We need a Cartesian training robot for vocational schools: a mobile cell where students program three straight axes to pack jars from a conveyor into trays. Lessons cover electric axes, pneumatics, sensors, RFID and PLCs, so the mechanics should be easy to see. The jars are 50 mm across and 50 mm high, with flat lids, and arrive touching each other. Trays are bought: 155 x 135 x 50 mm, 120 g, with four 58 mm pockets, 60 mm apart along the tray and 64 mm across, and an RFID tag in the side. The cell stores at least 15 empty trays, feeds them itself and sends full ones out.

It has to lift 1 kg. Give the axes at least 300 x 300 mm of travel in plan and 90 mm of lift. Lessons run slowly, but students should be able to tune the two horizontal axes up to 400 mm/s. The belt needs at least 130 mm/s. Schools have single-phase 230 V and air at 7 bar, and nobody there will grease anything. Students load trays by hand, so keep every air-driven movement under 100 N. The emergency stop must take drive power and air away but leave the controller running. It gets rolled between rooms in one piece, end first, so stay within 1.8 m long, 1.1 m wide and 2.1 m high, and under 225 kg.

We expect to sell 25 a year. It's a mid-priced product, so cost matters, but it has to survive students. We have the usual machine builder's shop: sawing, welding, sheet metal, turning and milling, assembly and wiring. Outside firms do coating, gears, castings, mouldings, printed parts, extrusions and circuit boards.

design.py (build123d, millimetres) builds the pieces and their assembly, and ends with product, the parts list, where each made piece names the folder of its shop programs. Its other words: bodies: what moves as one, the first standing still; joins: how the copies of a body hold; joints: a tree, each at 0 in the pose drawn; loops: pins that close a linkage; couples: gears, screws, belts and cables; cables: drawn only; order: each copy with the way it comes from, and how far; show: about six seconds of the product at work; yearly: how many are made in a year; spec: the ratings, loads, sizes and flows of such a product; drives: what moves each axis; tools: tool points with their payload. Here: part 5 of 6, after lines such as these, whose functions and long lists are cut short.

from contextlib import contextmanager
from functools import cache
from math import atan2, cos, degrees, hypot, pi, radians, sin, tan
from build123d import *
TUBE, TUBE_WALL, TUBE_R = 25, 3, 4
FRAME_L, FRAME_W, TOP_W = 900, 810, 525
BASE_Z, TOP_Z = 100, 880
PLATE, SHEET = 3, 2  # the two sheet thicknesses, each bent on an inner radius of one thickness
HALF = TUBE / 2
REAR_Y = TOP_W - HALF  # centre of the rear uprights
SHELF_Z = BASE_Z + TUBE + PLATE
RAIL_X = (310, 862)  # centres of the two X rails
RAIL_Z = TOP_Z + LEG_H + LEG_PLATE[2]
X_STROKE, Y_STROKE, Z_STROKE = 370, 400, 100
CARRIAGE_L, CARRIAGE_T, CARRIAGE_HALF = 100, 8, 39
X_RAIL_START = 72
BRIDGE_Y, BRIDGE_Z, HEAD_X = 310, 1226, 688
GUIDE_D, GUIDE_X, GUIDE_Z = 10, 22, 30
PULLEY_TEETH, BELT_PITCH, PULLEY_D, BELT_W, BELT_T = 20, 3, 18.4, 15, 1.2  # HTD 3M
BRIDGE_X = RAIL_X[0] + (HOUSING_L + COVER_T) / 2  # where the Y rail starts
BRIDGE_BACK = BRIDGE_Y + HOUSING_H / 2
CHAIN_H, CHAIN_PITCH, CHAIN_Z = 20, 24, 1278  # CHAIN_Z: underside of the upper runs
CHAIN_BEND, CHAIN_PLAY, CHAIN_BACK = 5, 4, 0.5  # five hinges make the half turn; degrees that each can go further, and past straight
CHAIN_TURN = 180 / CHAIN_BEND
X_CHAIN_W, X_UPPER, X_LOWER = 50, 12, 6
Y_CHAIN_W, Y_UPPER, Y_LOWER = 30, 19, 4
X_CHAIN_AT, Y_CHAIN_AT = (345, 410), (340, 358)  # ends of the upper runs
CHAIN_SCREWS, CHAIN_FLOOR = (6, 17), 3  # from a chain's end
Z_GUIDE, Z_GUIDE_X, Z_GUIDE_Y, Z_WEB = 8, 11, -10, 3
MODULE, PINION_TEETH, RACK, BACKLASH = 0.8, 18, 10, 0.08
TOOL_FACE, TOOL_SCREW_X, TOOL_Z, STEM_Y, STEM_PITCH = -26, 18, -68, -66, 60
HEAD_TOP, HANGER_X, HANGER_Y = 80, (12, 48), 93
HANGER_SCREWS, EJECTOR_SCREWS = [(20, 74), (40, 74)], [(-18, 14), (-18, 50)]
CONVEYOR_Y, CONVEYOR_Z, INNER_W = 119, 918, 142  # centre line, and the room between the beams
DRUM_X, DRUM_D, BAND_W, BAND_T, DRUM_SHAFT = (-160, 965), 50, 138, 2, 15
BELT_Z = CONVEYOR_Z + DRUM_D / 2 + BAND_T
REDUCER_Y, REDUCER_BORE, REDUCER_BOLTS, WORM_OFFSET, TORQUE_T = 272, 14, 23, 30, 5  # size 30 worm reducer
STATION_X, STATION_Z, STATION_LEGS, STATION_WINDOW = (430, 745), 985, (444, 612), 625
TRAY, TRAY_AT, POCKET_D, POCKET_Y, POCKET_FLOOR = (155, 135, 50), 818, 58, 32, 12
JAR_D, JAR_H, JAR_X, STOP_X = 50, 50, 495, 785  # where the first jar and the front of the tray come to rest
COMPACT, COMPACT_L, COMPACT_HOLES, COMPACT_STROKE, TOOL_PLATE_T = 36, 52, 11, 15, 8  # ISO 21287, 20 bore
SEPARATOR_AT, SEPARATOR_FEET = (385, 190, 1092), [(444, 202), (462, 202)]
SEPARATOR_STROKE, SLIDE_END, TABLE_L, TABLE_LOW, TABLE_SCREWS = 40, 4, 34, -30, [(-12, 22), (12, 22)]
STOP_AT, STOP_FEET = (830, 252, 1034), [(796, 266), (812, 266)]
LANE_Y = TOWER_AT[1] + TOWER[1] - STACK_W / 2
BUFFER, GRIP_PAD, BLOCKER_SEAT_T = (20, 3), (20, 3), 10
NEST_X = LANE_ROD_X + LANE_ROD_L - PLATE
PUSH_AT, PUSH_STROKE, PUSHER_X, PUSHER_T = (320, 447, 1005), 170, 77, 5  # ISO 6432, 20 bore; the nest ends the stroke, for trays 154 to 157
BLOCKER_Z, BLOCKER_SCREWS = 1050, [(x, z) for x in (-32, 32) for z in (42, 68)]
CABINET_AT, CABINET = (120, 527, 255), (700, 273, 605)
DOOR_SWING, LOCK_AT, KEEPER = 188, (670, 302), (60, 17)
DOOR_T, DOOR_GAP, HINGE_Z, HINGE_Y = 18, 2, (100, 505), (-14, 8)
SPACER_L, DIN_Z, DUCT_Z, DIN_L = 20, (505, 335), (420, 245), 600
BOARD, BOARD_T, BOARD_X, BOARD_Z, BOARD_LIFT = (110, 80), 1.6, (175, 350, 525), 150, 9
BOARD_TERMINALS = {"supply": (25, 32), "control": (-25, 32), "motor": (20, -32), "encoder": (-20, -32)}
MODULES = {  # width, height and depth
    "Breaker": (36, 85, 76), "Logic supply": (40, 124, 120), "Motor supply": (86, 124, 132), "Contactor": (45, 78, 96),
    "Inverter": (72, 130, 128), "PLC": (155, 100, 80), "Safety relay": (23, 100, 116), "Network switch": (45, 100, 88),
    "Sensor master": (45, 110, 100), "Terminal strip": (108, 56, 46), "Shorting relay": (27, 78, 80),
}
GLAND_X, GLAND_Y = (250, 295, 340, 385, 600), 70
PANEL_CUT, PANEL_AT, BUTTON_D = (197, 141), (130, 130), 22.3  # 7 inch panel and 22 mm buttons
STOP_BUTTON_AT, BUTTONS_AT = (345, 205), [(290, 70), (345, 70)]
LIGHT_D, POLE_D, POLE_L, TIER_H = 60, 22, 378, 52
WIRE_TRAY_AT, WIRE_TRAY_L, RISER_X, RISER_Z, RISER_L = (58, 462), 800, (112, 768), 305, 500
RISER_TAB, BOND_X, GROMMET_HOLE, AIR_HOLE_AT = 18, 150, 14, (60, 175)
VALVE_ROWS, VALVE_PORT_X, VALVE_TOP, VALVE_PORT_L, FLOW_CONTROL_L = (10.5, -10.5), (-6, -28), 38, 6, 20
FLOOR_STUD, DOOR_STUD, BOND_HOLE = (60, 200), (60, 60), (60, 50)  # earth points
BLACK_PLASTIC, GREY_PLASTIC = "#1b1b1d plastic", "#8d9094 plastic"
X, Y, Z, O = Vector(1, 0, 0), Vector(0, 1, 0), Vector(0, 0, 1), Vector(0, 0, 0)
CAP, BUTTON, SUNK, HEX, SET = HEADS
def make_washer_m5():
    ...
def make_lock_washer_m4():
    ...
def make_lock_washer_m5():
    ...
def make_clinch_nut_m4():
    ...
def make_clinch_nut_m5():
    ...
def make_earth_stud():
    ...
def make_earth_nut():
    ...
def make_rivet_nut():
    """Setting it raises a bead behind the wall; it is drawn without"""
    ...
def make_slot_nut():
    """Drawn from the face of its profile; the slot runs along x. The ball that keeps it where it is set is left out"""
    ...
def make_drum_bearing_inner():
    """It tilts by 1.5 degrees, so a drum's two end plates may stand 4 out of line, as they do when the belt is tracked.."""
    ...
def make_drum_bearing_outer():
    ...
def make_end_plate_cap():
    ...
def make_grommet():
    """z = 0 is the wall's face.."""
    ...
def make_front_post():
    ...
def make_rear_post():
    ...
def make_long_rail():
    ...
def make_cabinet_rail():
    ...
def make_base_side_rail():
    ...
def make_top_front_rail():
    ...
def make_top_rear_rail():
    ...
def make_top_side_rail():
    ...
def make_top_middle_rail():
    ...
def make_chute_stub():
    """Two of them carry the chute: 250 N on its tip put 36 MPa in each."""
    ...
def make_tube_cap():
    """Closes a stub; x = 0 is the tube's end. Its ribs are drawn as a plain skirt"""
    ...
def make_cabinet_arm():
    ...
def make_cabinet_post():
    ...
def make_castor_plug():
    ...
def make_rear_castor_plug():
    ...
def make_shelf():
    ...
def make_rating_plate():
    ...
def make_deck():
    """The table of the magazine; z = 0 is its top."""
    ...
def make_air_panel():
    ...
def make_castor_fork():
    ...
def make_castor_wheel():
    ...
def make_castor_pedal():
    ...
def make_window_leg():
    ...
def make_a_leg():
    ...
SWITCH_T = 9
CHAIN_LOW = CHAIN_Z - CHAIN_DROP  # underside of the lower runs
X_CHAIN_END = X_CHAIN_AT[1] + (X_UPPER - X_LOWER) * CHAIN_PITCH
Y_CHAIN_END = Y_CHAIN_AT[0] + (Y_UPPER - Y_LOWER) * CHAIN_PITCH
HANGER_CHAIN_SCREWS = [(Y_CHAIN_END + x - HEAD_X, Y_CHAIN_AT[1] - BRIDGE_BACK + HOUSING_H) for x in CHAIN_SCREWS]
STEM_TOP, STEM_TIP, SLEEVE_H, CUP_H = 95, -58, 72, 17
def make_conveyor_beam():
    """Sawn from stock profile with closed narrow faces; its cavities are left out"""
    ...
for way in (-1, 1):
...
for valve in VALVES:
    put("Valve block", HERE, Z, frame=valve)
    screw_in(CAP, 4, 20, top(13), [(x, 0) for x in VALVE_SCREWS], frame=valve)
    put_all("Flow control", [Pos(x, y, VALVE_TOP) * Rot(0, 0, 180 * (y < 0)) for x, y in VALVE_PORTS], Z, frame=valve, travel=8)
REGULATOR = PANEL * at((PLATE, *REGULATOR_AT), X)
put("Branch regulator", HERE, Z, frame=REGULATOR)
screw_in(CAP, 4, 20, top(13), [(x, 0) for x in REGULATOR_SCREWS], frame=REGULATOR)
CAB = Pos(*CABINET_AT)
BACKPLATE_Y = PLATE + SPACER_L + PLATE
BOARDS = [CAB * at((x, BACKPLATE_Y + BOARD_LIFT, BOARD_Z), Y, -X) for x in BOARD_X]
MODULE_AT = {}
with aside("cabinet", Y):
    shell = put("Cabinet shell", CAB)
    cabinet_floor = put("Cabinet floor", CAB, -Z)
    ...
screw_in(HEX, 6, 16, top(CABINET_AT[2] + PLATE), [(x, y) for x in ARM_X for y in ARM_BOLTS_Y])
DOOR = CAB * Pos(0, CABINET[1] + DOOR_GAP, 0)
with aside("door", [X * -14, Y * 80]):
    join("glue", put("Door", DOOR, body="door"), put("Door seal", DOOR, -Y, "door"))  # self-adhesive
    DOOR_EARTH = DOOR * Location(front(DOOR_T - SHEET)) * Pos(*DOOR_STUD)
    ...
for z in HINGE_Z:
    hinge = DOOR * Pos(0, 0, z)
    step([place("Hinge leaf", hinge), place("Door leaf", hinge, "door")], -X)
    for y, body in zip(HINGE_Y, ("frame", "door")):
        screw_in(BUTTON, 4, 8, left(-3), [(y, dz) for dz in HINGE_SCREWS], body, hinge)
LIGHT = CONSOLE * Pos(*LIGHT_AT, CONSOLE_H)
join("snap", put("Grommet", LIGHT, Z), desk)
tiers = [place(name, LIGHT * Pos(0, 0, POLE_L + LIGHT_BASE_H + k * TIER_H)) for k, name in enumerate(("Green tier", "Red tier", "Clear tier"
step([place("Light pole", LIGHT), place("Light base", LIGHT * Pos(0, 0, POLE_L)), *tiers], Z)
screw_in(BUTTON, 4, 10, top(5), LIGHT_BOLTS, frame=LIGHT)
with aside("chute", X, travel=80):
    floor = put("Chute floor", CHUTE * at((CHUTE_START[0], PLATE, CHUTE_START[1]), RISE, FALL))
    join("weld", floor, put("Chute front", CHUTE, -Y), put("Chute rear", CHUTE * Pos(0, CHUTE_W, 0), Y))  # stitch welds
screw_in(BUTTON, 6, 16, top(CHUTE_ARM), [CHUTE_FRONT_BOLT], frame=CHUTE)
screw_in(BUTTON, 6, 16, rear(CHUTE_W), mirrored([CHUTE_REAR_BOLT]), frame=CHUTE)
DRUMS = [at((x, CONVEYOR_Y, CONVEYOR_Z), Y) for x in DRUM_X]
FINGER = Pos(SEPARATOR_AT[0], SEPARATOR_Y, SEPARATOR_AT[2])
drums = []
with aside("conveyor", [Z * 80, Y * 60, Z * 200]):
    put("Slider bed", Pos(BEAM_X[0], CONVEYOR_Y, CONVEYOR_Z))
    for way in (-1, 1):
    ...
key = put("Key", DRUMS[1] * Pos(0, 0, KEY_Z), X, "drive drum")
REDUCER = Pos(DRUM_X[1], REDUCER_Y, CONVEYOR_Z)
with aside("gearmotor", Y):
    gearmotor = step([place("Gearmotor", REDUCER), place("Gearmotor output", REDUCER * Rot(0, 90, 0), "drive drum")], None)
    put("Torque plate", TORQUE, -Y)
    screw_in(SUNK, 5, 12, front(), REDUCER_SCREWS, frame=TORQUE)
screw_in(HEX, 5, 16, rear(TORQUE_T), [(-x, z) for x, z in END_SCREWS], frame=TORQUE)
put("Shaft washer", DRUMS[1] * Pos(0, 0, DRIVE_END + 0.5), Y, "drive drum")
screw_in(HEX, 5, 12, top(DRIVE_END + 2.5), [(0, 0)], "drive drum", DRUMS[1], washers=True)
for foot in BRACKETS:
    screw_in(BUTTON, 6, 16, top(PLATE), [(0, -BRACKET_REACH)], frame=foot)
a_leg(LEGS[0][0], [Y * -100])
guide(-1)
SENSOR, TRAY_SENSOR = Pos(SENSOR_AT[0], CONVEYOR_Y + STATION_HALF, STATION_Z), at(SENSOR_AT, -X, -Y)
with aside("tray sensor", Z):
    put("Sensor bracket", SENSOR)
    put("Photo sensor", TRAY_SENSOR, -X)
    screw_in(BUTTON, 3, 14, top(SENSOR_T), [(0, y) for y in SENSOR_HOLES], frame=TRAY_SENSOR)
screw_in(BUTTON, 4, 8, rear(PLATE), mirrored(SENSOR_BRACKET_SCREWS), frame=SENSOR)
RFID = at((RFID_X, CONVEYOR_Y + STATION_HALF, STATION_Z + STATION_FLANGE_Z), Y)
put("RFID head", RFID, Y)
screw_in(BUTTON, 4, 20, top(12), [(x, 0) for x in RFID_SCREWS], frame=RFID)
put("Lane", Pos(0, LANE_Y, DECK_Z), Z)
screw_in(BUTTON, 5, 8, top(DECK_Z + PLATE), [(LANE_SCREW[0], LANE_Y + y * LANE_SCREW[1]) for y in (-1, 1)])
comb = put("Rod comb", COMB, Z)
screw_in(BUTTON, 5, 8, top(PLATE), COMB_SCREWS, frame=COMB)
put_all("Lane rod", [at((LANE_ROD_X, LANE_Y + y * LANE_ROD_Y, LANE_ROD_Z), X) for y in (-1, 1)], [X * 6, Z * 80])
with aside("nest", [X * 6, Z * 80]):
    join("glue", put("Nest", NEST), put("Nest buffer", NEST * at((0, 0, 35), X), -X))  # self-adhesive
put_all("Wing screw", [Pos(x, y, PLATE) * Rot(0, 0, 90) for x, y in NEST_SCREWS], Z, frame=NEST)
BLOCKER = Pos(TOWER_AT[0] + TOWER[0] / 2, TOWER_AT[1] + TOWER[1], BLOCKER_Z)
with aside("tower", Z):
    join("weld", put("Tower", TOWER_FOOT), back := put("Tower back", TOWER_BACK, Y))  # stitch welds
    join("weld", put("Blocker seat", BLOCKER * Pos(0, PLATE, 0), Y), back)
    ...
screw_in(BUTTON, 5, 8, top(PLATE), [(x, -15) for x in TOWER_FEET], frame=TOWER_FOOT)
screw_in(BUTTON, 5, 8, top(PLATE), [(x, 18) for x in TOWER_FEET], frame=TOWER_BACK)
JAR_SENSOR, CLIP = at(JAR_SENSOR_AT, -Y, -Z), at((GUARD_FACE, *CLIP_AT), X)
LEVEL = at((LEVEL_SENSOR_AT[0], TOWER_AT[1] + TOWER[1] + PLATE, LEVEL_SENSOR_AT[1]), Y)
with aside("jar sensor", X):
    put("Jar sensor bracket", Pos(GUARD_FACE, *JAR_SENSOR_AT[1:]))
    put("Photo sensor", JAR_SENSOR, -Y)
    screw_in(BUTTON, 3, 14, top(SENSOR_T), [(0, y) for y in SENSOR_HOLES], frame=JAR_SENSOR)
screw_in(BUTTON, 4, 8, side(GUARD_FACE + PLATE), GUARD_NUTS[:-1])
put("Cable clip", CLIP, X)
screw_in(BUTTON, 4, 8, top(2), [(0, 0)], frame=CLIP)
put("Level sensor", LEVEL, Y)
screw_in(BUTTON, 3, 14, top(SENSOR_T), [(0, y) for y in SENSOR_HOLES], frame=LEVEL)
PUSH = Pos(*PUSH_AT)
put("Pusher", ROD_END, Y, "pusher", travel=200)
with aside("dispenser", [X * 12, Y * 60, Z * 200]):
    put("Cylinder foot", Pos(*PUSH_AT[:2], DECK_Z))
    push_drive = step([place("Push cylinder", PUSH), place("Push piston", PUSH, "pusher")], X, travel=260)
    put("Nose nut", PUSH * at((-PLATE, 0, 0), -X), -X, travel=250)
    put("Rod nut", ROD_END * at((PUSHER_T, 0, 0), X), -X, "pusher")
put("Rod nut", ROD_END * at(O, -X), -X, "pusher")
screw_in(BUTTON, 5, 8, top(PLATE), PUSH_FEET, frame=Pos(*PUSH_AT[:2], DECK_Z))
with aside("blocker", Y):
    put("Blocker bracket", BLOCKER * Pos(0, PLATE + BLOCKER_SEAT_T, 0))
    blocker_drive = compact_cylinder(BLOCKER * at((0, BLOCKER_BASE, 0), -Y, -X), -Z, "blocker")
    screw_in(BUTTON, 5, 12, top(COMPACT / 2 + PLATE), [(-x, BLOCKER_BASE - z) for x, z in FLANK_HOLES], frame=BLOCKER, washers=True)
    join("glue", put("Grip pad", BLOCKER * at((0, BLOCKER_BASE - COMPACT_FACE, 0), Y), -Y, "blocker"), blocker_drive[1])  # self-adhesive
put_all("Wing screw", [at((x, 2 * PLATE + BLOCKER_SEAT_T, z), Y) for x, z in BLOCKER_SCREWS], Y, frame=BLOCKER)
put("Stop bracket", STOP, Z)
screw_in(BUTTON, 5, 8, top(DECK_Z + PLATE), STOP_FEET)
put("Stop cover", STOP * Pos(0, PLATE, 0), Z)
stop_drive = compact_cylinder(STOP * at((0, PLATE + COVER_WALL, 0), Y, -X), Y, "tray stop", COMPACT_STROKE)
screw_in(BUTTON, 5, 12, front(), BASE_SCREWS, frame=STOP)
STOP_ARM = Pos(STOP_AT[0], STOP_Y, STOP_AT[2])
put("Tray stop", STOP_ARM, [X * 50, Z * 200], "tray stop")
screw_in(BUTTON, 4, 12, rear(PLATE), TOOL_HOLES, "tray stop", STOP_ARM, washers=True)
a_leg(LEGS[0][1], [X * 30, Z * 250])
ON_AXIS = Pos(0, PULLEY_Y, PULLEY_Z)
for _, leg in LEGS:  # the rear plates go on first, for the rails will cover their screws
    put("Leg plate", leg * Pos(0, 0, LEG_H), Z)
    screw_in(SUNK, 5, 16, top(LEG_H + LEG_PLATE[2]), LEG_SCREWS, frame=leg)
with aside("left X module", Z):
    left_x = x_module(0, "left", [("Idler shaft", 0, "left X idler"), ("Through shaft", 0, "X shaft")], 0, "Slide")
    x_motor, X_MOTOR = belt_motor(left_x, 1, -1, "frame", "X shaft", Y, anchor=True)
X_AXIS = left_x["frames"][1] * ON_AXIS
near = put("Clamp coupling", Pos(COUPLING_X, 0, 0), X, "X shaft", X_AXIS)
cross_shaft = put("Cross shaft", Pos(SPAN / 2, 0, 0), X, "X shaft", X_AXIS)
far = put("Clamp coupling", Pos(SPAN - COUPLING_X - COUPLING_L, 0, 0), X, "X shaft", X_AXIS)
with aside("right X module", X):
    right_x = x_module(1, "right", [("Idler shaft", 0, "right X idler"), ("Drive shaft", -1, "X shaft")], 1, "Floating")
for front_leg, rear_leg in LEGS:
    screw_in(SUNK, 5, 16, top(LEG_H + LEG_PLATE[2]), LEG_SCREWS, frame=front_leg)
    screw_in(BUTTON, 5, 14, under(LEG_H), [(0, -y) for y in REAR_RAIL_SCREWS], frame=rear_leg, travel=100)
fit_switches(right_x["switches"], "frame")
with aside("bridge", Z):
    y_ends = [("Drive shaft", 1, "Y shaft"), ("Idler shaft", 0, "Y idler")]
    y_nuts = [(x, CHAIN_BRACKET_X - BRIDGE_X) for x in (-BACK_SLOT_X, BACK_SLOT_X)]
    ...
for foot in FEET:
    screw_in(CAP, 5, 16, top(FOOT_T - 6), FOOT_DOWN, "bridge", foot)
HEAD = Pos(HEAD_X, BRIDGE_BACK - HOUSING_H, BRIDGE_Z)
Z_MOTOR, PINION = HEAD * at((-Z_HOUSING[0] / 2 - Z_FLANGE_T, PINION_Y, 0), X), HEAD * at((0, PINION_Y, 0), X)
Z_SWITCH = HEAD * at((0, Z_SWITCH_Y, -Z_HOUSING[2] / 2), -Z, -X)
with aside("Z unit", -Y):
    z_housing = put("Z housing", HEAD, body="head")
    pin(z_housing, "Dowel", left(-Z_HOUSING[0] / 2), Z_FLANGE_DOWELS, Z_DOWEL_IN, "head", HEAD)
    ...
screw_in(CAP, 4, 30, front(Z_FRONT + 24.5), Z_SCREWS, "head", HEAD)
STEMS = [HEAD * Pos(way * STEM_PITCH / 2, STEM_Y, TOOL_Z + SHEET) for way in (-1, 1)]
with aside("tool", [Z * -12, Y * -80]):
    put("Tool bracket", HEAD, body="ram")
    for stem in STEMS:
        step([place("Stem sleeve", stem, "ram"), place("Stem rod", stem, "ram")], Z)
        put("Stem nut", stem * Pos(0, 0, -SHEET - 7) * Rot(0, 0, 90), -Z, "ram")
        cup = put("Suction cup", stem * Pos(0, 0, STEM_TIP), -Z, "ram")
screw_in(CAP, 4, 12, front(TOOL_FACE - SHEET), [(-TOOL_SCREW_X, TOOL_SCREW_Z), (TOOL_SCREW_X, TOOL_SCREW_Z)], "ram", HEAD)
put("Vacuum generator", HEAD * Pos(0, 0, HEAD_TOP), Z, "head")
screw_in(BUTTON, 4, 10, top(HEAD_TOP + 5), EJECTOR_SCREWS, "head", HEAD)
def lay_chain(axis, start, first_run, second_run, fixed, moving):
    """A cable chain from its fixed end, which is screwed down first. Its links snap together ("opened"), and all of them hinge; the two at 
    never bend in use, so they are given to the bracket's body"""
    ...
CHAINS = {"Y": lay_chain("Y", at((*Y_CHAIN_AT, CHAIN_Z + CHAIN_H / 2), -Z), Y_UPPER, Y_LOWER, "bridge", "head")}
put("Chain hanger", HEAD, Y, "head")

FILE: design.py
screw_in(BUTTON, 4, 8, top(HEAD_TOP + SHEET), HANGER_SCREWS, "head", HEAD, washers=True)
screw_in(BUTTON, 4, 6, under(CHAIN_LOW - SHEET - BRIDGE_Z), mirrored(HANGER_CHAIN_SCREWS), "head", HEAD)
CHAINS["X"] = lay_chain("X", at((X_CHAIN_AT[0], X_CHAIN_END, CHAIN_LOW + CHAIN_H / 2), Z, Y), X_LOWER, X_UPPER, "frame", "bridge")
screw_in(BUTTON, 4, 8, top(CHAIN_Z + CHAIN_FLOOR), [(X_CHAIN_AT[0], X_CHAIN_AT[1] + y) for y in CHAIN_SCREWS], "bridge")
tray = put("Tray", Pos(TRAY_AT, CONVEYOR_Y, BELT_Z), X, "tray")

PLUG_AT = (760, 400, 18)
put("Mains plug", at(PLUG_AT, Z, -X), -Y)

# ---------------------------------------------------------------- cables and air lines
CABLES = []
RED, AIR_BLUE, SHEATH, CORE, EARTH = "#d8183c plastic", "#1877d0 plastic", "black rubber", "#24408e plastic", "#a8c030 plastic"


def rounded(vector, digits=1):
    return [round(v, digits) + 0 for v in vector]


def run(d, *corners, body="frame"):
    """Straight runs with bends of three diameters and more, as far as there is room."""
    corners = [Vector(c) for c in corners]
    stops = [(corners[0], corners[1] - corners[0])]
    for k in range(1, len(corners) - 1):
        back, on = corners[k] - corners[k - 1], corners[k + 1] - corners[k]
        room = min(back.length * (0.95 if k == 1 else 0.5), on.length * (0.95 if k == len(corners) - 2 else 0.5))
        reach = min(max(3.3 * d, 12) * tan(radians(back.get_angle(on)) / 2) + d / 2, room)
        stops += [(corners[k] - back.normalized() * reach, back), (corners[k] + on.normalized() * reach, on)]
    stops.append((corners[-1], corners[-1] - corners[-2]))
    kept = [stop for k, stop in enumerate(stops) if k == len(stops) - 1 or (stop[0] - stops[k + 1][0]).length > 2 or k == 0]
    return [[body, rounded(spot), rounded(way.normalized(), 3)] for spot, way in kept]


def hang(*stops, body="frame"):
    """A free loop through (point, direction)."""
    return [[body, rounded(Vector(spot)), rounded(Vector(way).normalized(), 3)] for spot, way in stops]


def cable(d, finish, *stretches):
    CABLES.append({"d": d, "finish": finish, "through": [stop for stretch in stretches for stop in stretch]})


def in_chain(axis, lane):
    """Through the middle of every link, at a distance from the chain's centre plane."""
    return [[body, rounded((where * Pos(CHAIN_PITCH / 2, lane, 0)).position), facing(where, X)] for body, where, _ in CHAINS[axis]]


def shifted(by, *corners):
    return [Vector(c) + Vector(by, by, by) for c in corners]


# In the cabinet
CAB_X, CAB_Y, CAB_Z = CABINET_AT
PLATE_FACE = CAB_Y + BACKPLATE_Y
UPPER_DUCT, LOWER_DUCT = (CAB_Z + z for z in DUCT_Z)
GLANDS = [Vector(CAB_X + x, CAB_Y + GLAND_Y, CAB_Z) for x in GLAND_X]
UP, DOWN = 1, -1


def terminal(module, dx, face):
    _, h, deep = MODULES[module.rsplit("-", 1)[0]]
    return MODULE_AT[module].position + Vector(dx, 0.6 * deep, face * h / 2)


def board_terminal(k, name):
    return (BOARDS[k] * Pos(*BOARD_TERMINALS[name], BOARD_T + 3)).position


def into_duct(end, duct, lane):
    """From a terminal into a wiring duct, through a slot or over its wall."""
    z, y = duct + lane % 5 * 4 - 8, PLATE_FACE + 10 + lane // 5 * 5
    return [end, (end.X, end.Y, z)] + ([(end.X, y, z)] if end.Y > PLATE_FACE + 42 else [])


for lane, (a, b, finish) in enumerate([
    (("Breaker-1", -8, DOWN), ("Logic supply-1", -10, DOWN), SHEATH),
    (("Breaker-1", 8, DOWN), ("Contactor-1", -12, DOWN), SHEATH),
    (("Contactor-2", -12, DOWN), ("Motor supply-1", 30, DOWN), SHEATH),
    (("Contactor-2", 0, DOWN), ("Inverter-1", -25, DOWN), SHEATH),
    (("Logic supply-1", 10, DOWN), ("Terminal strip-1", -50, UP), CORE),
    (("Terminal strip-1", -25, UP), ("PLC-1", -60, UP), CORE),
    (("Terminal strip-1", 0, UP), ("Safety relay-1", -8, UP), CORE),
    (("Terminal strip-1", 25, UP), ("Network switch-1", -15, UP), CORE),
    (("Terminal strip-1", 50, UP), ("Sensor master-1", -10, UP), CORE),
    (("Safety relay-1", -4, UP), ("Contactor-1", 12, DOWN), CORE),
    (("Safety relay-1", 0, UP), ("Contactor-2", 12, DOWN), CORE),
    (("Safety relay-1", -11, UP), ("Contactor-1", 19, DOWN), CORE),  # the mirror contacts, in the reset loop
    (("Contactor-2", 19, DOWN), ("Safety relay-1", 2, UP), CORE),
    (("Safety relay-1", -6, UP), ("Inverter-1", -12, DOWN), CORE),  # safe torque off
    (("Safety relay-1", 6, UP), ("PLC-1", 70, UP), CORE),  # the stop's state
    (("Safety relay-1", -2, UP), ("Shorting relay-1", 0, UP), CORE),
    (("Motor supply-1", -30, DOWN), ("Contactor-1", -4, DOWN), RED),
    (("PLC-1", 60, UP), ("Inverter-1", 0, DOWN), CORE),
    (("PLC-1", 40, UP), ("Network switch-1", -5, UP), "#2f9a48 plastic"),
    (("Sensor master-1", 10, UP), ("Network switch-1", 5, UP), "#2f9a48 plastic"),
]):
    cable(3, finish, run(3, *into_duct(terminal(*a), UPPER_DUCT, lane), *into_duct(terminal(*b), UPPER_DUCT, lane)[::-1]))
for dx, high, finish in ((0, 25, SHEATH), (-12, 33, RED), (12, 41, CORE)):  # mains, 36 V and mirror contacts go through both contactors
    a, b = terminal("Contactor-1", dx, UP), terminal("Contactor-2", dx, UP)
    cable(3, finish, run(3, a, a + Z * high, b + Z * high, b))
for k in range(len(BOARDS)):
    down = into_duct(terminal("Contactor-2", 4 * k - 20, DOWN), UPPER_DUCT, 15 + k)
    up, x = into_duct(board_terminal(k, "supply"), LOWER_DUCT, k), CAB_X + 22 + 5 * k
    cable(3, RED, run(3, *down, (x, *down[-1][1:]), (x, *up[-1][1:]), *up[::-1]))
    for module, dx, plug, beside, lane in (("PLC-1", 8 * k - 70, "control", 0, 3), ("Safety relay-1", 4 * k + 3, "control", 3, 6), ("Terminal strip-1", 25 * k - 50, "supply", 3, 9)):
        to_board = into_duct(board_terminal(k, plug) + X * beside, LOWER_DUCT, lane + k)  # step and direction, enable, 24 V
        cable(3, CORE, run(3, *into_duct(terminal(module, dx, DOWN), LOWER_DUCT, lane + k), *to_board[::-1]))
a, b = board_terminal(2, "motor"), terminal("Shorting relay-1", 8, DOWN)
cable(5, SHEATH, run(5, a, a - Z * 35, (b.X, b.Y, a.Z - 35), b))
for k, (spot, deep, module, dx, finish) in enumerate([
    (STOP_BUTTON_AT, 45, "Safety relay-1", 4, CORE),
    (STOP_BUTTON_AT, 45, "Safety relay-1", 11, CORE),
    (BUTTONS_AT[0], 42, "Safety relay-1", 8, CORE),
    (BUTTONS_AT[0], 42, "Terminal strip-1", 37, CORE),
    (BUTTONS_AT[1], 42, "PLC-1", 20, CORE),
    (BUTTONS_AT[1], 42, "Terminal strip-1", 43, CORE),
    (PANEL_AT, 39, "Network switch-1", 15, "#2f9a48 plastic"),
    (PANEL_AT, 39, "Logic supply-1", 0, CORE),
]):
    start, clear = ((DESK_AT * Pos(*on_desk(spot), -z) * Pos(k % 2 * 10 - 5, 0, 0)).position for z in (deep, deep + 20))
    way = into_duct(terminal(module, dx, DOWN if "supply" in module else UP), UPPER_DUCT, 20 + k)
    drop = CAB_X + 560 + 5 * k
    cable(3, finish, run(3, start, clear, (drop, clear.Y, UPPER_DUCT + 170), (drop, clear.Y, way[-1][2]), (drop, *way[-1][1:]), *way[::-1]))
lamp, way = LIGHT.position, into_duct(terminal("PLC-1", 0, UP), UPPER_DUCT, 19)
cable(5, SHEATH, run(5, lamp + Z * POLE_L, (lamp.X, lamp.Y, UPPER_DUCT + 60), (lamp.X + 15, *way[-1][1:]), *way[::-1]))
isolator, breaker, stud = (SWITCH * Pos(0, 0, -55)).position, terminal("Breaker-1", 0, UP), Vector(CAB_X + EARTH_AT[0], PLATE_FACE + 2, CAB_Z + EARTH_AT[1])
inlet = GLANDS[4]
cable(8, SHEATH, run(8, PLUG_AT, (PLUG_AT[0] + 45, PLUG_AT[1], 18), (820, 490, 60), (860, 560, 92), (912, 585, 92), (912, 600, 133), (850, 625, 131), (inlet.X + 40, inlet.Y, 150), inlet - Z * 70,
                     inlet + Z * 60, (inlet.X, inlet.Y + 50, inlet.Z + 160), (inlet.X, isolator.Y + 18, isolator.Z - 70), (inlet.X, isolator.Y, isolator.Z), isolator))

cable(6, SHEATH, run(6, isolator + Vector(12, 0, -10), (isolator.X + 12, isolator.Y, breaker.Z + 40), breaker + Z * 40, breaker))
cable(3, EARTH, run(3, inlet + Z * 30, (stud.X - 25, stud.Y + 15, stud.Z - 20), stud - X * 4))
earth = terminal("Terminal strip-1", 50, DOWN)
cable(3, EARTH, run(3, stud + Z * 4, (stud.X, earth.Y, stud.Z + 60), (stud.X, earth.Y, LOWER_DUCT - 45), (earth.X + 75, earth.Y, LOWER_DUCT - 30), (earth.X + 75, earth.Y, LOWER_DUCT), (earth.X, earth.Y, LOWER_DUCT), earth))
floor_stud, door_stud, hole = (CAB * Pos(*FLOOR_STUD, PLATE + 6)).position, (DOOR_EARTH * Pos(0, 0, 6)).position, (CAB * Pos(*BOND_HOLE)).position
bond = Vector(BOND_X, TOP_W - TUBE - 2, CAB_Z - HALF)
cable(3, EARTH, run(3, stud - Z * 4, (stud.X, stud.Y + 20, CAB_Z + 30), (stud.X - 30, floor_stud.Y, floor_stud.Z), floor_stud + X * 2.5))
cable(3, EARTH, hang((floor_stud - X * 2.5, -X), ((CAB_X + 22, CAB_Y + 225, CAB_Z + 90), Z)), hang((door_stud + Vector(-20, -22, 70), Y), (door_stud + Z * 2.5, -Z), body="door"))
cable(3, EARTH, run(3, floor_stud - Y * 2.5, hole + Vector(0, 30, 25), hole + Z * 25, hole - Z * 45, (hole.X, bond.Y - 4, hole.Z - 45), (hole.X, bond.Y, bond.Z), bond + X * 4))
cable(2.5, EARTH, run(2.5, (BOND_X, TOP_W - TUBE - 2, CAB_Z - HALF - 4), (BOND_X, TOP_W - TUBE - 4, 185), (BOND_X + 35, WIRE_TRAY_AT[1] + 29, SHELF_Z + 34)))

# Four conduits leave the cabinet's floor, lie in the shelf's wire tray and climb the risers. The large ones are 16.5 inside, and under half full.
RISER_TOP, RISER_Y, UNDER_DECK, BEHIND_DECK, BEHIND_BELT = RISER_Z + RISER_L, CAB_Y - 18, TOP_Z + 15, REAR_Y, 228
CONDUITS = []
for gland, d, lane, x in zip(GLANDS, (12, 21, 21, 21), (21, 5, -15, 0), (RISER_X[0] + 21, RISER_X[0] + 5, RISER_X[0] - 15, RISER_X[1] + 14)):
    y, lying, toward = WIRE_TRAY_AT[1] + lane, SHELF_Z + 18, 1 if x > gland.X else -1
    CONDUITS.append(run(18, gland - Z * 22, gland - Z * 80, (gland.X, y, gland.Z - 80), (gland.X + toward * 130, y, lying), (x, y, lying), (x, y, lying + 120), (x, RISER_Y, RISER_Z + 30), (x, RISER_Y, RISER_TOP)))
    cable(d, SHEATH, CONDUITS[-1])


def field(d, source, conduit, *corners):
    """From a terminal in the cabinet through a conduit, and on from its mouth."""
    gland, mouth = GLANDS[conduit], Vector(CONDUITS[conduit][-1][1])
    low = min(source.Z - 30, LOWER_DUCT - 30)
    inside = [source, (source.X, source.Y, low), *([(source.X, gland.Y + 15, low - 25)] if source.Y > PLATE_FACE + 42 else []), gland + Z * 45, gland + Z * 5]
    return run(d, *inside) + CONDUITS[conduit][:-1] + run(d, mouth, mouth + Z * 22, *corners)


def plc(k):
    return terminal("PLC-1", 7 * k - 35, DOWN)


def over_the_rail(by):
    return shifted(by, (RISER_X[0], 472, TOP_Z - 25), (RISER_X[0], 472, UNDER_DECK), (RISER_X[0], 548, UNDER_DECK))


# X motor, fixed sensors, gearmotor and valve coils
for d, name, z, by in ((6, "motor", -72, 4), (4, "encoder", -90, 9)):
    plug = (X_MOTOR * Pos(0, 62, z)).position
    cable(d, SHEATH, field(d, board_terminal(0, name), 1, *over_the_rail(by)[:2], (plug.X, plug.Y + 35, UNDER_DECK + by), plug + Y * 35, plug))
for k, switch in enumerate(right_x["switches"]):
    inward = 1 - 2 * k
    end, x, y = (switch * Pos(14 * inward, 1, SWITCH_T / 2)).position, FRAME_L + 6 + 4 * k, 440
    lead_in = [(x, y, end.Z), (x, end.Y + 45 * inward, end.Z), end + Y * 20 * inward, end]
    cable(3, SHEATH, field(3, plc(k), 3, (RISER_X[1] + 30, 470 - 5 * k, TOP_Z - 40), (x, y, TOP_Z - 40), *lead_in))
box = REDUCER.position + Vector(WORM_OFFSET, 92, -120)
cable(8, SHEATH, field(8, terminal("Inverter-1", 25, DOWN), 3, (RISER_X[1] + 20, 440, TOP_Z - 30), (FRAME_L - 50, 420, box.Z + 20), box + Y * 56, box))
plug = (TRAY_SENSOR * Pos(0, 31, 5.5)).position
x = plug.X - 40  # it leaves the plug sideways, below the trays that the gantry carries over it
cable(3, SHEATH, field(3, plc(2), 3, (RISER_X[1], 460, UNDER_DECK), (x, 300, UNDER_DECK), (x, BEHIND_BELT, UNDER_DECK), (x, BEHIND_BELT, plug.Z - 3), plug - Vector(20, 0, 3), plug - Z * 3))
plug = (RFID * Pos(26, 0, 6)).position
cable(4, SHEATH, field(4, terminal("Sensor master-1", -12, DOWN), 3, (RISER_X[1] - 6, 460, UNDER_DECK), (plug.X + 50, BEHIND_BELT, UNDER_DECK), (plug.X + 50, BEHIND_BELT, plug.Z), plug + X * 20, plug))
plug, clip = (JAR_SENSOR * Pos(0, 31, 5.5)).position, (CLIP * Pos(-9, 0, 2.8)).position
to_clip = [(RISER_X[0] + 20, 460, UNDER_DECK), (clip.X + 8, 300, UNDER_DECK), (clip.X + 8, BEHIND_BELT, UNDER_DECK), (clip.X + 8, BEHIND_BELT, 990), clip - Z * 25, clip + Z * 22]
cable(3, SHEATH, field(3, plc(3), 1, *to_clip, (300, 200, clip.Z + 22), (plug.X + 12, 160, plug.Z), plug + X * 12, plug))
plug = (LEVEL * Pos(0, 31, 5.5)).position
cable(3, SHEATH, field(3, terminal("Sensor master-1", 0, DOWN), 1, *over_the_rail(0)[:2], (plug.X - 10, BEHIND_DECK, UNDER_DECK), (plug.X - 10, BEHIND_DECK, plug.Z - 50), plug - Z * 50, plug))
for k, valve in enumerate(VALVES):
    coil = (valve * Pos(42, 10.5, 28)).position
    cable(4, GREY_PLASTIC, field(4, plc(4 + k), 0, (coil.X + 6 * k, 450, TOP_Z - 40), (coil.X + 6 * k, 280 + 8 * k, TOP_Z - 40), (coil.X, 280 + 8 * k, coil.Z), coil))
dump = PANEL.position + Vector(-20, 209.5, 132)
cable(4, GREY_PLASTIC, field(4, terminal("Safety relay-1", 0, DOWN), 0, (40, 440, TOP_Z - 46), (dump.X, 290, TOP_Z - 46), (dump.X, 290, dump.Z), dump))


# Through the X chain to the bridge, and through the Y chain to the head
def to_x_chain(lane):
    """Up beside the left rail, then aslant into the chain, over the bridge's foot at its rear stop."""
    x, y, z = X_CHAIN_AT[0] - lane, X_CHAIN_END - 23, CHAIN_LOW + CHAIN_H / 2
    return [*shifted(-lane / 2.5, (385, 548, UNDER_DECK)), (385 - lane / 2.5, y, RAIL_Z + 30), (x, y, z), (x, X_CHAIN_END, z)]


def to_bridge(d, source, lane):
    return field(d, source, 2, *over_the_rail(-lane / 2.5), *to_x_chain(lane)) + in_chain("X", lane)


def on_bridge(d, lane, *corners):
    x, z = X_CHAIN_AT[0] - lane, CHAIN_Z + CHAIN_H / 2
    return run(d, (x, X_CHAIN_AT[1], z), (x, X_CHAIN_AT[1] - 20, z), *corners, body="bridge")


def to_head(d, x_lane, y_lane, height, *corners):
    """From the X chain's mouth round into the Y chain; from its end round to the back of the hanger, and up that to the height given.
    So the leads stay right of the chain bracket and the X chain when the head is at its left stop."""
    x, y, z, low = 308 + y_lane, Y_CHAIN_AT[1] - y_lane, CHAIN_Z + CHAIN_H / 2, CHAIN_LOW + CHAIN_H / 2
    turn, rise, back, climb = Y_CHAIN_END - 20 - y_lane / 2, HEAD_X + sum(HANGER_X) / 2 + 4 - y_lane, HEAD.position.Y + HANGER_Y + 6, low + 32 + y_lane
    return (on_bridge(d, x_lane, (x, X_CHAIN_AT[1] - 20, z), (x, y, z), (Y_CHAIN_AT[0], y, z)) + in_chain("Y", y_lane)
            + run(d, (Y_CHAIN_END, y, low), (turn, y, low), (turn, back, climb), (rise, back, climb), (rise, back, height), *corners, body="head"))


for d, name, z, lane in ((6, "motor", -72, 18.5), (4, "encoder", -90, 13)):
    plug = (Y_MOTOR * Pos(0, 62, z)).position
    cable(d, SHEATH, to_bridge(d, board_terminal(1, name), lane), on_bridge(d, lane, (plug.X, plug.Y - z / 3, plug.Z - 50), plug - Y * z / 3, plug))
for k, (switch, lane) in enumerate(zip(bridge["switches"], (9, 5.5))):
    inward = 1 - 2 * k
    end, x, y = (switch * Pos(14 * inward, 1, SWITCH_T / 2)).position, 300 - 4 * k, BRIDGE_BACK + 2  # close behind the rail, clear of the X chain's feed
    drop = [(x, X_CHAIN_AT[1] - 20, CHAIN_Z + 16), (x, y, CHAIN_Z - 20), (x, y, end.Z + 1 - 4 * k)]
    lead_in = [(end.X - 45, y, drop[-1][2]), end - X * 18] if k else [(end.X + 25, y, drop[-1][2]), end + Vector(55, 30, 1), end + X * 55]
    cable(3, SHEATH, to_bridge(3, plc(6 + k), lane), on_bridge(3, lane, *drop, *lead_in, end))
HEAD_LOOP, HEAD_PASS = BRIDGE_Z + 162, HEAD_X - 33  # the Z motor's leads come forward between the vacuum tubes and the Y motor, and only then go left
for d, name, z, x_lane, y_lane, high, short in ((5, "motor", -14, 1, -3.5, HEAD_LOOP, 35), (4, "encoder", -50, -4, -8.5, HEAD_LOOP + 7, 0)):
    plug = (Z_MOTOR * Pos(0, 80, z)).position
    source = terminal("Shorting relay-1", -8, DOWN) if name == "motor" else board_terminal(2, name)
    over = [(HEAD_PASS, Y_CHAIN_AT[1], high), (HEAD_PASS, plug.Y + short, high), (plug.X, plug.Y, high)]
    cable(d, SHEATH, to_bridge(d, source, x_lane), to_head(d, x_lane, y_lane, high, *over, plug))
end = (Z_SWITCH * Pos(-14, 1, SWITCH_T / 2)).position
cable(3, SHEATH, to_bridge(3, plc(8), -8), to_head(3, -8, 0.7, CHAIN_Z + 48, (end.X + 24, end.Y, CHAIN_Z + 48), end + X * 24, end))
EJECTOR = HEAD.position + Vector(EJECTOR_SCREWS[0][0], EJECTOR_SCREWS[1][1] - 5, HEAD_TOP)
cable(3, SHEATH, to_bridge(3, terminal("Sensor master-1", 12, DOWN), -11.5), to_head(3, -11.5, 4, EJECTOR.Z + 40, EJECTOR + Vector(-5, 30, 40), EJECTOR + Vector(-5, 0, 40)))

# Air, 7 bar at the plug: the service unit gives 6 bar to the vacuum generator, and the branch regulator 2.5 to the valve blocks.
# The flow controls are set to the speeds of the drives, and locked.
# Two cups of 20 hold 30 N at 0.7 bar of vacuum, three times the payload.
AIR_OUT, AIR_HOLE = PANEL.position + Vector(-20, 90.5, 122), PANEL.position + Vector(0, *AIR_HOLE_AT)
INLET, THROUGH = ((REGULATOR * Pos(x, 0, 26)).position for x in (-20, 20))
AIR_LOOP = AIR_HOLE - X * 80  # the feed makes a half turn behind the panel
cable(8, AIR_BLUE, run(8, AIR_OUT, (AIR_OUT.X, AIR_LOOP.Y, AIR_OUT.Z), (AIR_LOOP.X, AIR_LOOP.Y, AIR_OUT.Z), AIR_LOOP, AIR_HOLE - X * 26, (INLET.X, AIR_HOLE.Y, INLET.Z), INLET))
for valve, x in zip(VALVES, (10, -10)):
    outlet, port = (REGULATOR * Pos(x, 0, 48)).position, (valve * Pos(-55, 0, 6.5)).position
    cable(6, AIR_BLUE, run(6, outlet, outlet + X * 25, (outlet.X + 20, port.Y - 22, port.Z + 10), (port.X, port.Y - 22, port.Z), port))
cable(6, AIR_BLUE, run(6, THROUGH, THROUGH + Y * 90, (RISER_X[0] - 20, 420, TOP_Z - 50), *over_the_rail(7)[1:], *to_x_chain(-17.5)), in_chain("X", -17.5),
      to_head(6, -17.5, 8.7, EJECTOR.Z + 22, EJECTOR + Vector(3, 30, 22), EJECTOR + Vector(3, 0, 22)))
for k, stem in enumerate(STEMS):
    port, tip = EJECTOR + Vector(0, -20 + 14 * k, 61), stem.position + Z * STEM_TOP
    loop = hang((port, Z), ((640, 268, 1428 - 8 * k), (-1, -2, 0)), ((620, 222, 1385), -Z), body="head")
    cable(4, RED, loop, hang((tip + Vector(-12 - 26 * k, 0, 55), (0.3 + 0.8 * k, 0, -1)), (tip, -Z), body="ram"))
for n, colour in enumerate((RED, AIR_BLUE)):
    for k, (valve, row) in enumerate([(valve, row) for valve in VALVES for row in VALVE_ROWS]):
        port, by = (valve * Pos(VALVE_PORT_X[n], row, VALVE_TOP + FLOW_CONTROL_L)).position, 4.5 * (2 * k + n)
        sag, swing, x = (700, 112, 104) if k < 2 else (622, 52, 108)
        loop = hang((port, X), ((x + by / 3, port.Y + 8, (port.Z + sag) / 2), -Z), ((x + by / 3, (port.Y + swing) / 2, sag - by / 4), -Y), ((x - 10 + by / 3, swing - by / 4, sag + 70), Z))
        gather = [loop[-1][1], (x - 10 + by / 3, swing - by / 4, TOP_Z - 45), (60 + by, 262 + by, TOP_Z - 45), (100 + by, 262 + by, UNDER_DECK)]
        y = 262 + by
        ends = [
            [(335 + 6 * n, y, UNDER_DECK), (335 + 6 * n, BEHIND_BELT, UNDER_DECK), (335 + 6 * n, BEHIND_BELT, 1000), (335 + 6 * n, 263, 1030), (335 + 6 * n, 263, SEPARATOR_AT[2] + 8 - 16 * n), (SEPARATOR_AT[0] - COMPACT / 2, 263, SEPARATOR_AT[2] + 8 - 16 * n)],
            [(868 + 6 * n, y, UNDER_DECK), (868 + 6 * n, BEHIND_BELT + 4, UNDER_DECK), (868 + 6 * n, BEHIND_BELT + 4, 968), (868 + 6 * n, 270 + 28 * n, 985), (STOP_AT[0], 270 + 28 * n, 985), (STOP_AT[0], 270 + 28 * n, STOP_AT[2] - COMPACT / 2)],
            [(440 + 97 * n, y, UNDER_DECK), (440 + 97 * n, BEHIND_DECK, UNDER_DECK), (440 + 97 * n, BEHIND_DECK, 1055), (440 + 97 * n, PUSH_AT[1], 1055), *([] if n else [(PUSH_AT[0] + 11, PUSH_AT[1], 1055)]), (PUSH_AT[0] + 11 + n * (PUSH_BODY - 22), PUSH_AT[1], PUSH_AT[2] + 28)],
            [(128 - 6 * n, y + 60, UNDER_DECK), (128 - 6 * n, BEHIND_DECK, UNDER_DECK), (128 - 6 * n, BEHIND_DECK, BLOCKER_Z), (128 - 6 * n, 470 - 30 * n, BLOCKER_Z), (BLOCKER.position.X - COMPACT / 2, 470 - 30 * n, BLOCKER_Z)],
        ][k]
        cable(4, colour, loop[:-1], run(4, *gather, *ends))
        if n:  # the lead of the cylinder's two magnetic switches runs beside its tubes
            beside = [Vector(corner) + (X if k < 2 else Z) * 5 + Y * 5 * (k < 2) for corner in ends]
            cable(3, SHEATH, field(3, plc(9 + k), 1, (RISER_X[0] + 10, 450 - 4 * k, UNDER_DECK + 5), *beside[:-1], Vector(ends[-1]) + (X if k == 2 else Y) * -6))
# ---------------------------------------------------------------- how it moves
def point(frame, *offset):
    return [round(v, 2) for v in (frame * Pos(*offset or O)).position]


def slide(name, on, moves, where, axis, low, high, **more):
    return {"name": name, "type": "slide", "on": on, "moves": moves, "at": point(where), "axis": list(axis), "range": [low, high], **more}


def spindle(name, on, where, axis):
    return {"name": name, "type": "hinge", "on": on, "moves": name, "at": point(where), "axis": list(axis)}


X_HOME = X_RAIL_START + CARRIAGE_L / 2 - BRIDGE_Y
Y_HOME = BRIDGE_X + CARRIAGE_L / 2 - HEAD_X
FILL_X, PICK_X = STOP_X - TRAY[0] / 2, NEST_X - BUFFER[1] - TRAY[0] / 2  # the middle of a tray at the stop and in the nest
TRAY_BACK, TRAY_OUT = FILL_X - TRAY_AT, 100
TURN_PER_MM = 360 / (PULLEY_TEETH * BELT_PITCH)
# X and Y run from stop to stop; past a limit switch the controller allows 75 mm/s only. With the ram up it must keep the stems out of
# the separator's cover (head left of x = 465, stems from y = 172 to 293: 5 clear all round) and the cups off the gussets of the two front legs (the last 10 of Y,
# beyond its switches), which no range can say. Limits for cups that hold a jar or tray are still to be set
# Homing is clear of both from any place: Z up to its switch, then Y to the right one, then X to the rear one.
JOINTS = [
    slide("X", "frame", "bridge", Pos(RAIL_X[0], BRIDGE_Y, RAIL_Z + GUIDE_Z), Y, X_HOME, X_HOME + X_STROKE),
    slide("Y", "bridge", "head", HEAD, X, Y_HOME, Y_HOME + Y_STROKE),
    slide("Z", "head", "ram", HEAD * Pos(0, Z_GUIDE_Y, 0), Z, -Z_STROKE, 0),
    spindle("X shaft", "frame", X_AXIS, X),
    spindle("left X idler", "frame", left_x["frames"][0] * ON_AXIS, X),
    spindle("right X idler", "frame", right_x["frames"][0] * ON_AXIS, X),
    spindle("Y shaft", "bridge", bridge["frames"][0] * ON_AXIS, Z),
    spindle("Y idler", "bridge", bridge["frames"][1] * ON_AXIS, Z),
    spindle("Z pinion", "head", PINION, X),
    spindle("drive drum", "frame", DRUMS[1], Y),
    spindle("idler drum", "frame", DRUMS[0], Y),
    slide("pusher", "frame", "pusher", PUSH, X, 0, PUSH_STROKE),
    slide("separator", "frame", "separator", FINGER, -Y, 0, SEPARATOR_STROKE),
    slide("tray stop", "frame", "tray stop", STOP_ARM, -Y, 0, COMPACT_STROKE, after={"tray": TRAY_BACK}),  # it closes ahead of the tray
    slide("blocker", "frame", "blocker", BLOCKER, -Y, 0, COMPACT_STROKE),
    slide("tray", "frame", "tray", Pos(TRAY_AT, CONVEYOR_Y, BELT_Z), X, STATION_WINDOW + TRAY[0] / 2 - TRAY_AT, TRAY_OUT, comes_out=True),  # from the back guide, out between the side guides and on into the chute
    {**spindle("door", "frame", DOOR * Pos(*HINGE_PIN, HINGE_Z[0]), Z), "range": [0, DOOR_SWING], "after": {"lock": 90}, "holds_by": [cam, shell]},
    {**spindle("lock", "door", LOCK, Y), "range": [0, 90]},
]
LOOPS = []
for (axis, links), closing in zip(CHAINS.items(), (5, len(CHAINS["X"]) - 5)):  # each chain hangs from both its ends and closes in its upper run
    for k in [*range(2, closing), *range(len(links) - 2, closing, -1)]:
        (before, _, _), (body, where, turn) = links[k - 1], links[k]
        on, moves, way = (before, body, -Y) if k < closing else (body, before, Y)
        play = [-turn - CHAIN_BACK, CHAIN_TURN - turn + CHAIN_PLAY]
        JOINTS.append({**spindle(f"{axis} chain {k}", on, where, facing(where, way)), "moves": moves, "range": play, "limp": True})
    (before, _, _), (body, where, _) = links[closing - 1], links[closing]
    LOOPS.append({"between": [before, body], "at": point(where), "axis": facing(where, Y)})
COUPLES = [
    {"follows": "X shaft", "drive": "X", "ratio": -TURN_PER_MM, "between": [left_x["pulleys"][1], left_x["clamp"]], "belt": left_x["belt"]},
    {"follows": "left X idler", "drive": "X shaft", "between": left_x["pulleys"], "belt": left_x["belt"]},
    {"follows": "right X idler", "drive": "X shaft", "between": right_x["pulleys"], "belt": right_x["belt"]},
    {"follows": "Y shaft", "drive": "Y", "ratio": TURN_PER_MM, "between": [bridge["pulleys"][0], bridge["clamp"]], "belt": bridge["belt"]},
    {"follows": "Y idler", "drive": "Y shaft", "between": bridge["pulleys"][::-1], "belt": bridge["belt"]},
    {"follows": "Z pinion", "drive": "Z", "ratio": 360 / (pi * MODULE * PINION_TEETH), "between": [pinion, rack]},
    {"follows": "idler drum", "drive": "drive drum", "between": drums, "belt": band},
]
AIR = {"rated": 60, "peak": 78, "brake": False}
DRIVES = [
    {"joint": "X", "by": x_motor, "rated": 120, "peak": 200, "speed": 500, "brake": False},  # 1.2 and 2 N m on a 9.55 radius
    {"joint": "Y", "by": y_motor, "rated": 120, "peak": 200, "speed": 500, "brake": False},
    {"joint": "Z", "by": z_motor, "rated": 45, "peak": 65, "speed": 150, "brake": False},  # 0.35 and 0.47 N m on a 7.2 radius; without current its shorted coils let it sink at under 30 mm/s
    {"joint": "drive drum", "by": gearmotor, "rated": 10, "peak": 18, "speed": 330, "brake": False},  # 1370 rpm through 25:1: 155 mm/s
    {"joint": "pusher", "by": push_drive, "speed": 200, **AIR},
    {"joint": "separator", "by": separator_drive, "rated": 43, "peak": 50, "speed": 100, "brake": False},  # 16 bore; 50 N at the wedge's point are 8 N m of tilt
    {"joint": "tray stop", "by": stop_drive, "speed": 100, **AIR},
    {"joint": "blocker", "by": blocker_drive, "speed": 100, **AIR},
]


def chain_angles(axis, travel):
    """The bend rolls along a cable chain at half the speed of its moving end."""
    first_bent = {"X": X_LOWER, "Y": Y_UPPER}[axis] + travel / (2 * CHAIN_PITCH)
    share = [min(max(k + 1 - first_bent, 0), 1) - min(max(k + 1 - CHAIN_BEND - first_bent, 0), 1) for k in range(len(CHAINS[axis]))]
    return {f"{axis} chain {k}": round(CHAIN_TURN * share[k] - turn, 2) for k, (_, _, turn) in enumerate(CHAINS[axis])}


def cycle(*moves):
    steps, now = [], {}
    for seconds, goal in moves:
        start = {name: now.get(name, 0) for name in goal}
        count = 1 + int(max([abs(goal[axis] - start[axis]) for axis in CHAINS if axis in goal], default=0) // (CHAIN_PITCH / 2))
        for k in range(1, count + 1):
            move = {name: round(start[name] + (goal[name] - start[name]) * k / count, 2) for name in goal}
            for axis in CHAINS.keys() & goal.keys():
                move |= {name: angle for name, angle in chain_angles(axis, move[axis]).items() if angle != now.get(name, 0)}
            now |= move
            steps.append({"move": dict(sorted(move.items())), "seconds": round(seconds / count, 3), **({"steady": True} if count > 1 else {})})
    return steps


def convey(travel):
    return {"tray": travel, "drive drum": degrees(travel / (DRUM_D / 2 + BAND_T))}


OVER_BELT = CONVEYOR_Y - HEAD.position.Y - STEM_Y
CUP_Z = BRIDGE_Z + TOOL_Z + SHEET + STEM_TIP - CUP_H
ON_JARS = BELT_Z + JAR_H - 4 - CUP_Z  # the stems give 4
SHOW = cycle(
    (0.8, {"X": OVER_BELT, "blocker": 4, **convey(TRAY_BACK)}),
    (0.8, {"Y": JAR_X - STEM_PITCH / 2 - HEAD_X, "tray stop": COMPACT_STROKE, "separator": SEPARATOR_STROKE, "pusher": PUSH_STROKE}),
    (0.7, {"Z": ON_JARS}),
    (0.8, {"Z": 0, "pusher": 0}),
    (0.6, {"X": OVER_BELT - POCKET_Y, "Y": FILL_X - HEAD_X, "separator": 0, "blocker": 0}),
    (0.6, {"Z": ON_JARS + POCKET_FLOOR}),
    (0.6, {"Z": 0, "tray stop": 0}),
    (1.4, {"X": OVER_BELT + LANE_Y - CONVEYOR_Y, "Y": PICK_X + STEM_PITCH / 2 - HEAD_X, **convey(TRAY_OUT)}),
)

if __name__ == "__main__":
    assembly = Compound(children=[
        *[where * make_long_rail() for where in PLACES["Long rail"]],  # Long rail
        *[where * make_front_post() for where in PLACES["Front post"]],  # Front post
        *[where * make_base_side_rail() for where in PLACES["Base side rail"]],  # Base side rail
        *[where * make_castor_plug() for where in PLACES["Castor plug"]],  # Castor plug
        *[where * make_rear_castor_plug() for where in PLACES["Rear castor plug"]],  # Rear castor plug
        *[where * make_rear_post() for where in PLACES["Rear post"]],  # Rear post
        *[where * make_shelf() for where in PLACES["Shelf"]],  # Shelf
        *[where * make_clinch_nut_m4() for where in PLACES["Clinch nut M4"]],  # Clinch nut M4
        *[where * make_cabinet_rail() for where in PLACES["Cabinet rail"]],  # Cabinet rail
        *[where * make_cabinet_post() for where in PLACES["Cabinet post"]],  # Cabinet post
        *[where * make_cabinet_arm() for where in PLACES["Cabinet arm"]],  # Cabinet arm
        *[where * make_top_front_rail() for where in PLACES["Top front rail"]],  # Top front rail
        *[where * make_top_rear_rail() for where in PLACES["Top rear rail"]],  # Top rear rail
        *[where * make_top_side_rail() for where in PLACES["Top side rail"]],  # Top side rail
        *[where * make_top_middle_rail() for where in PLACES["Top middle rail"]],  # Top middle rail
        *[where * make_chute_stub() for where in PLACES["Chute stub"]],  # Chute stub
        *[where * make_air_panel() for where in PLACES["Air panel"]],  # Air panel
        *[where * make_deck() for where in PLACES["Deck"]],  # Deck
        *[where * make_clinch_nut_m5() for where in PLACES["Clinch nut M5"]],  # Clinch nut M5
        *[where * make_window_leg() for where in PLACES["Window leg"]],  # Window leg
        *[where * make_rivet_nut() for where in PLACES["Rivet nut"]],  # Rivet nut
        *[where * make_tube_cap() for where in PLACES["Tube cap"]],  # Tube cap
        *[where * make_castor_fork() for where in PLACES["Castor fork"]],  # Castor fork
        *[where * make_castor_wheel() for where in PLACES["Castor wheel"]],  # Castor wheel
        *[where * make_castor_pedal() for where in PLACES["Castor pedal"]],  # Castor pedal
        *[where * make_rating_plate() for where in PLACES["Rating plate"]],  # Rating plate
        *[where * make_shelf_wire_tray() for where in PLACES["Shelf wire tray"]],  # Shelf wire tray
        *[where * make_grommet() for where in PLACES["Grommet"]],  # Grommet
        *[where * make_air_service_unit() for where in PLACES["Air service unit"]],  # Air service unit
        *[where * make_valve_block() for where in PLACES["Valve block"]],  # Valve block
        *[where * make_flow_control() for where in PLACES["Flow control"]],  # Flow control
        *[where * make_branch_regulator() for where in PLACES["Branch regulator"]],  # Branch regulator
        *[where * make_cabinet_shell() for where in PLACES["Cabinet shell"]],  # Cabinet shell
        *[where * make_cabinet_floor() for where in PLACES["Cabinet floor"]],  # Cabinet floor
        *[where * make_earth_stud() for where in PLACES["Earth stud"]],  # Earth stud
        *[where * make_cabinet_roof() for where in PLACES["Cabinet roof"]],  # Cabinet roof
        *[where * make_console() for where in PLACES["Console"]],  # Console
        *[where * make_console_left() for where in PLACES["Console left"]],  # Console left
        *[where * make_console_right() for where in PLACES["Console right"]],  # Console right
        *[where * make_emergency_stop() for where in PLACES["Emergency stop"]],  # Emergency stop
        *[where * make_panel_nut() for where in PLACES["Panel nut"]],  # Panel nut
        *[where * make_push_button() for where in PLACES["Push button"]],  # Push button
        *[where * make_isolator() for where in PLACES["Isolator"]],  # Isolator
        *[where * make_isolator_handle() for where in PLACES["Isolator handle"]],  # Isolator handle
        *[where * make_touch_panel() for where in PLACES["Touch panel"]],  # Touch panel
        *[where * make_vent_filter() for where in PLACES["Vent filter"]],  # Vent filter
        *[where * make_gland() for where in PLACES["Gland"]],  # Gland
        *[where * make_cord_gland() for where in PLACES["Cord gland"]],  # Cord gland
        *[where * make_earth_nut() for where in PLACES["Earth nut"]],  # Earth nut
        *[where * make_gland_nut() for where in PLACES["Gland nut"]],  # Gland nut
        *[where * make_spacer() for where in PLACES["Spacer"]],  # Spacer
        *[where * make_backplate() for where in PLACES["Backplate"]],  # Backplate
        *[where * make_standoff() for where in PLACES["Standoff"]],  # Standoff
        *[where * make_din_rail() for where in PLACES["DIN rail"]],  # DIN rail
        *[where * make_breaker() for where in PLACES["Breaker"]],  # Breaker
        *[where * make_logic_supply() for where in PLACES["Logic supply"]],  # Logic supply
        *[where * make_motor_supply() for where in PLACES["Motor supply"]],  # Motor supply
        *[where * make_contactor() for where in PLACES["Contactor"]],  # Contactor
        *[where * make_inverter() for where in PLACES["Inverter"]],  # Inverter
        *[where * make_plc() for where in PLACES["PLC"]],  # PLC
        *[where * make_safety_relay() for where in PLACES["Safety relay"]],  # Safety relay
        *[where * make_network_switch() for where in PLACES["Network switch"]],  # Network switch
        *[where * make_sensor_master() for where in PLACES["Sensor master"]],  # Sensor master
        *[where * make_terminal_strip() for where in PLACES["Terminal strip"]],  # Terminal strip
        *[where * make_shorting_relay() for where in PLACES["Shorting relay"]],  # Shorting relay
        *[where * make_wiring_duct() for where in PLACES["Wiring duct"]],  # Wiring duct
        *[where * make_stepper_board() for where in PLACES["Stepper board"]],  # Stepper board
        *[where * make_riser_wire_tray() for where in PLACES["Riser wire tray"]],  # Riser wire tray
        *[where * make_door() for where in PLACES["Door"]],  # Door
        *[where * make_door_seal() for where in PLACES["Door seal"]],  # Door seal
        *[where * make_door_lock() for where in PLACES["Door lock"]],  # Door lock
        *[where * make_lock_spindle() for where in PLACES["Lock spindle"]],  # Lock spindle
        *[where * make_lock_cam() for where in PLACES["Lock cam"]],  # Lock cam
        *[where * make_hinge_leaf() for where in PLACES["Hinge leaf"]],  # Hinge leaf
        *[where * make_door_leaf() for where in PLACES["Door leaf"]],  # Door leaf
        *[where * make_green_tier() for where in PLACES["Green tier"]],  # Green tier
        *[where * make_red_tier() for where in PLACES["Red tier"]],  # Red tier
        *[where * make_clear_tier() for where in PLACES["Clear tier"]],  # Clear tier
        *[where * make_light_cap() for where in PLACES["Light cap"]],  # Light cap
        *[where * make_light_pole() for where in PLACES["Light pole"]],  # Light pole
        *[where * make_light_base() for where in PLACES["Light base"]],  # Light base
        *[where * make_chute_floor() for where in PLACES["Chute floor"]],  # Chute floor
        *[where * make_chute_front() for where in PLACES["Chute front"]],  # Chute front
        *[where * make_chute_rear() for where in PLACES["Chute rear"]],  # Chute rear
        *[where * make_slider_bed() for where in PLACES["Slider bed"]],  # Slider bed
        *[where * make_conveyor_beam() for where in PLACES["Conveyor beam"]],  # Conveyor beam
        *[where * make_slot_nut() for where in PLACES["Slot nut"]],  # Slot nut
        *[where * make_idler_drum_shaft() for where in PLACES["Idler drum shaft"]],  # Idler drum shaft
        *[where * make_drum() for where in PLACES["Drum"]],  # Drum
        *[where * make_drum_bearing_inner() for where in PLACES["Drum bearing inner"]],  # Drum bearing inner
        *[where * make_drum_bearing_outer() for where in PLACES["Drum bearing outer"]],  # Drum bearing outer
        *[where * make_end_plate() for where in PLACES["End plate"]],  # End plate
        *[where * make_end_plate_cap() for where in PLACES["End plate cap"]],  # End plate cap
        *[where * make_drive_drum_shaft() for where in PLACES["Drive drum shaft"]],  # Drive drum shaft
        *[where * make_conveyor_belt() for where in PLACES["Conveyor belt"]],  # Conveyor belt
        *[where * make_side_plate() for where in PLACES["Side plate"]],  # Side plate
        *[where * make_exit_guide() for where in PLACES["Exit guide"]],  # Exit guide
        *[where * make_key() for where in PLACES["Key"]],  # Key
        *[where * make_gearmotor() for where in PLACES["Gearmotor"]],  # Gearmotor
        *[where * make_gearmotor_output() for where in PLACES["Gearmotor output"]],  # Gearmotor output
        *[where * make_torque_plate() for where in PLACES["Torque plate"]],  # Torque plate
        *[where * make_shaft_washer() for where in PLACES["Shaft washer"]],  # Shaft washer
        *[where * make_conveyor_bracket() for where in PLACES["Conveyor bracket"]],  # Conveyor bracket
        *[where * make_washer_m5() for where in PLACES["Washer M5"]],  # Washer M5
        *[where * make_lock_washer_m4() for where in PLACES["Lock washer M4"]],  # Lock washer M4
        *[where * make_lock_washer_m5() for where in PLACES["Lock washer M5"]],  # Lock washer M5
        *[where * make_a_leg() for where in PLACES["A leg"]],  # A leg
        *[where * make_station_plate() for where in PLACES["Station plate"]],  # Station plate
        *[where * make_jar_stop() for where in PLACES["Jar stop"]],  # Jar stop
        *[where * make_jar_rail() for where in PLACES["Jar rail"]],  # Jar rail
        *[where * make_jar_rail_post() for where in PLACES["Jar rail post"]],  # Jar rail post
        *[where * make_tray_guide() for where in PLACES["Tray guide"]],  # Tray guide
        *[where * make_back_guide() for where in PLACES["Back guide"]],  # Back guide
        *[where * make_sensor_bracket() for where in PLACES["Sensor bracket"]],  # Sensor bracket
        *[where * make_photo_sensor() for where in PLACES["Photo sensor"]],  # Photo sensor
        *[where * make_jar_sensor_bracket() for where in PLACES["Jar sensor bracket"]],  # Jar sensor bracket
        *[where * make_cable_clip() for where in PLACES["Cable clip"]],  # Cable clip
        *[where * make_level_sensor() for where in PLACES["Level sensor"]],  # Level sensor
        *[where * make_rfid_head() for where in PLACES["RFID head"]],  # RFID head
        *[where * make_separator_bracket() for where in PLACES["Separator bracket"]],  # Separator bracket
        *[where * make_separator_cover() for where in PLACES["Separator cover"]],  # Separator cover
        *[where * make_slide_cylinder() for where in PLACES["Slide cylinder"]],  # Slide cylinder
        *[where * make_slide_table() for where in PLACES["Slide table"]],  # Slide table
        *[where * make_compact_cylinder() for where in PLACES["Compact cylinder"]],  # Compact cylinder
        *[where * make_compact_piston() for where in PLACES["Compact piston"]],  # Compact piston
        *[where * make_separator() for where in PLACES["Separator"]],  # Separator
        *[where * make_guide_rod() for where in PLACES["Guide rod"]],  # Guide rod
        *[where * make_rod_clamp() for where in PLACES["Rod clamp"]],  # Rod clamp
        *[where * make_guide_arm() for where in PLACES["Guide arm"]],  # Guide arm
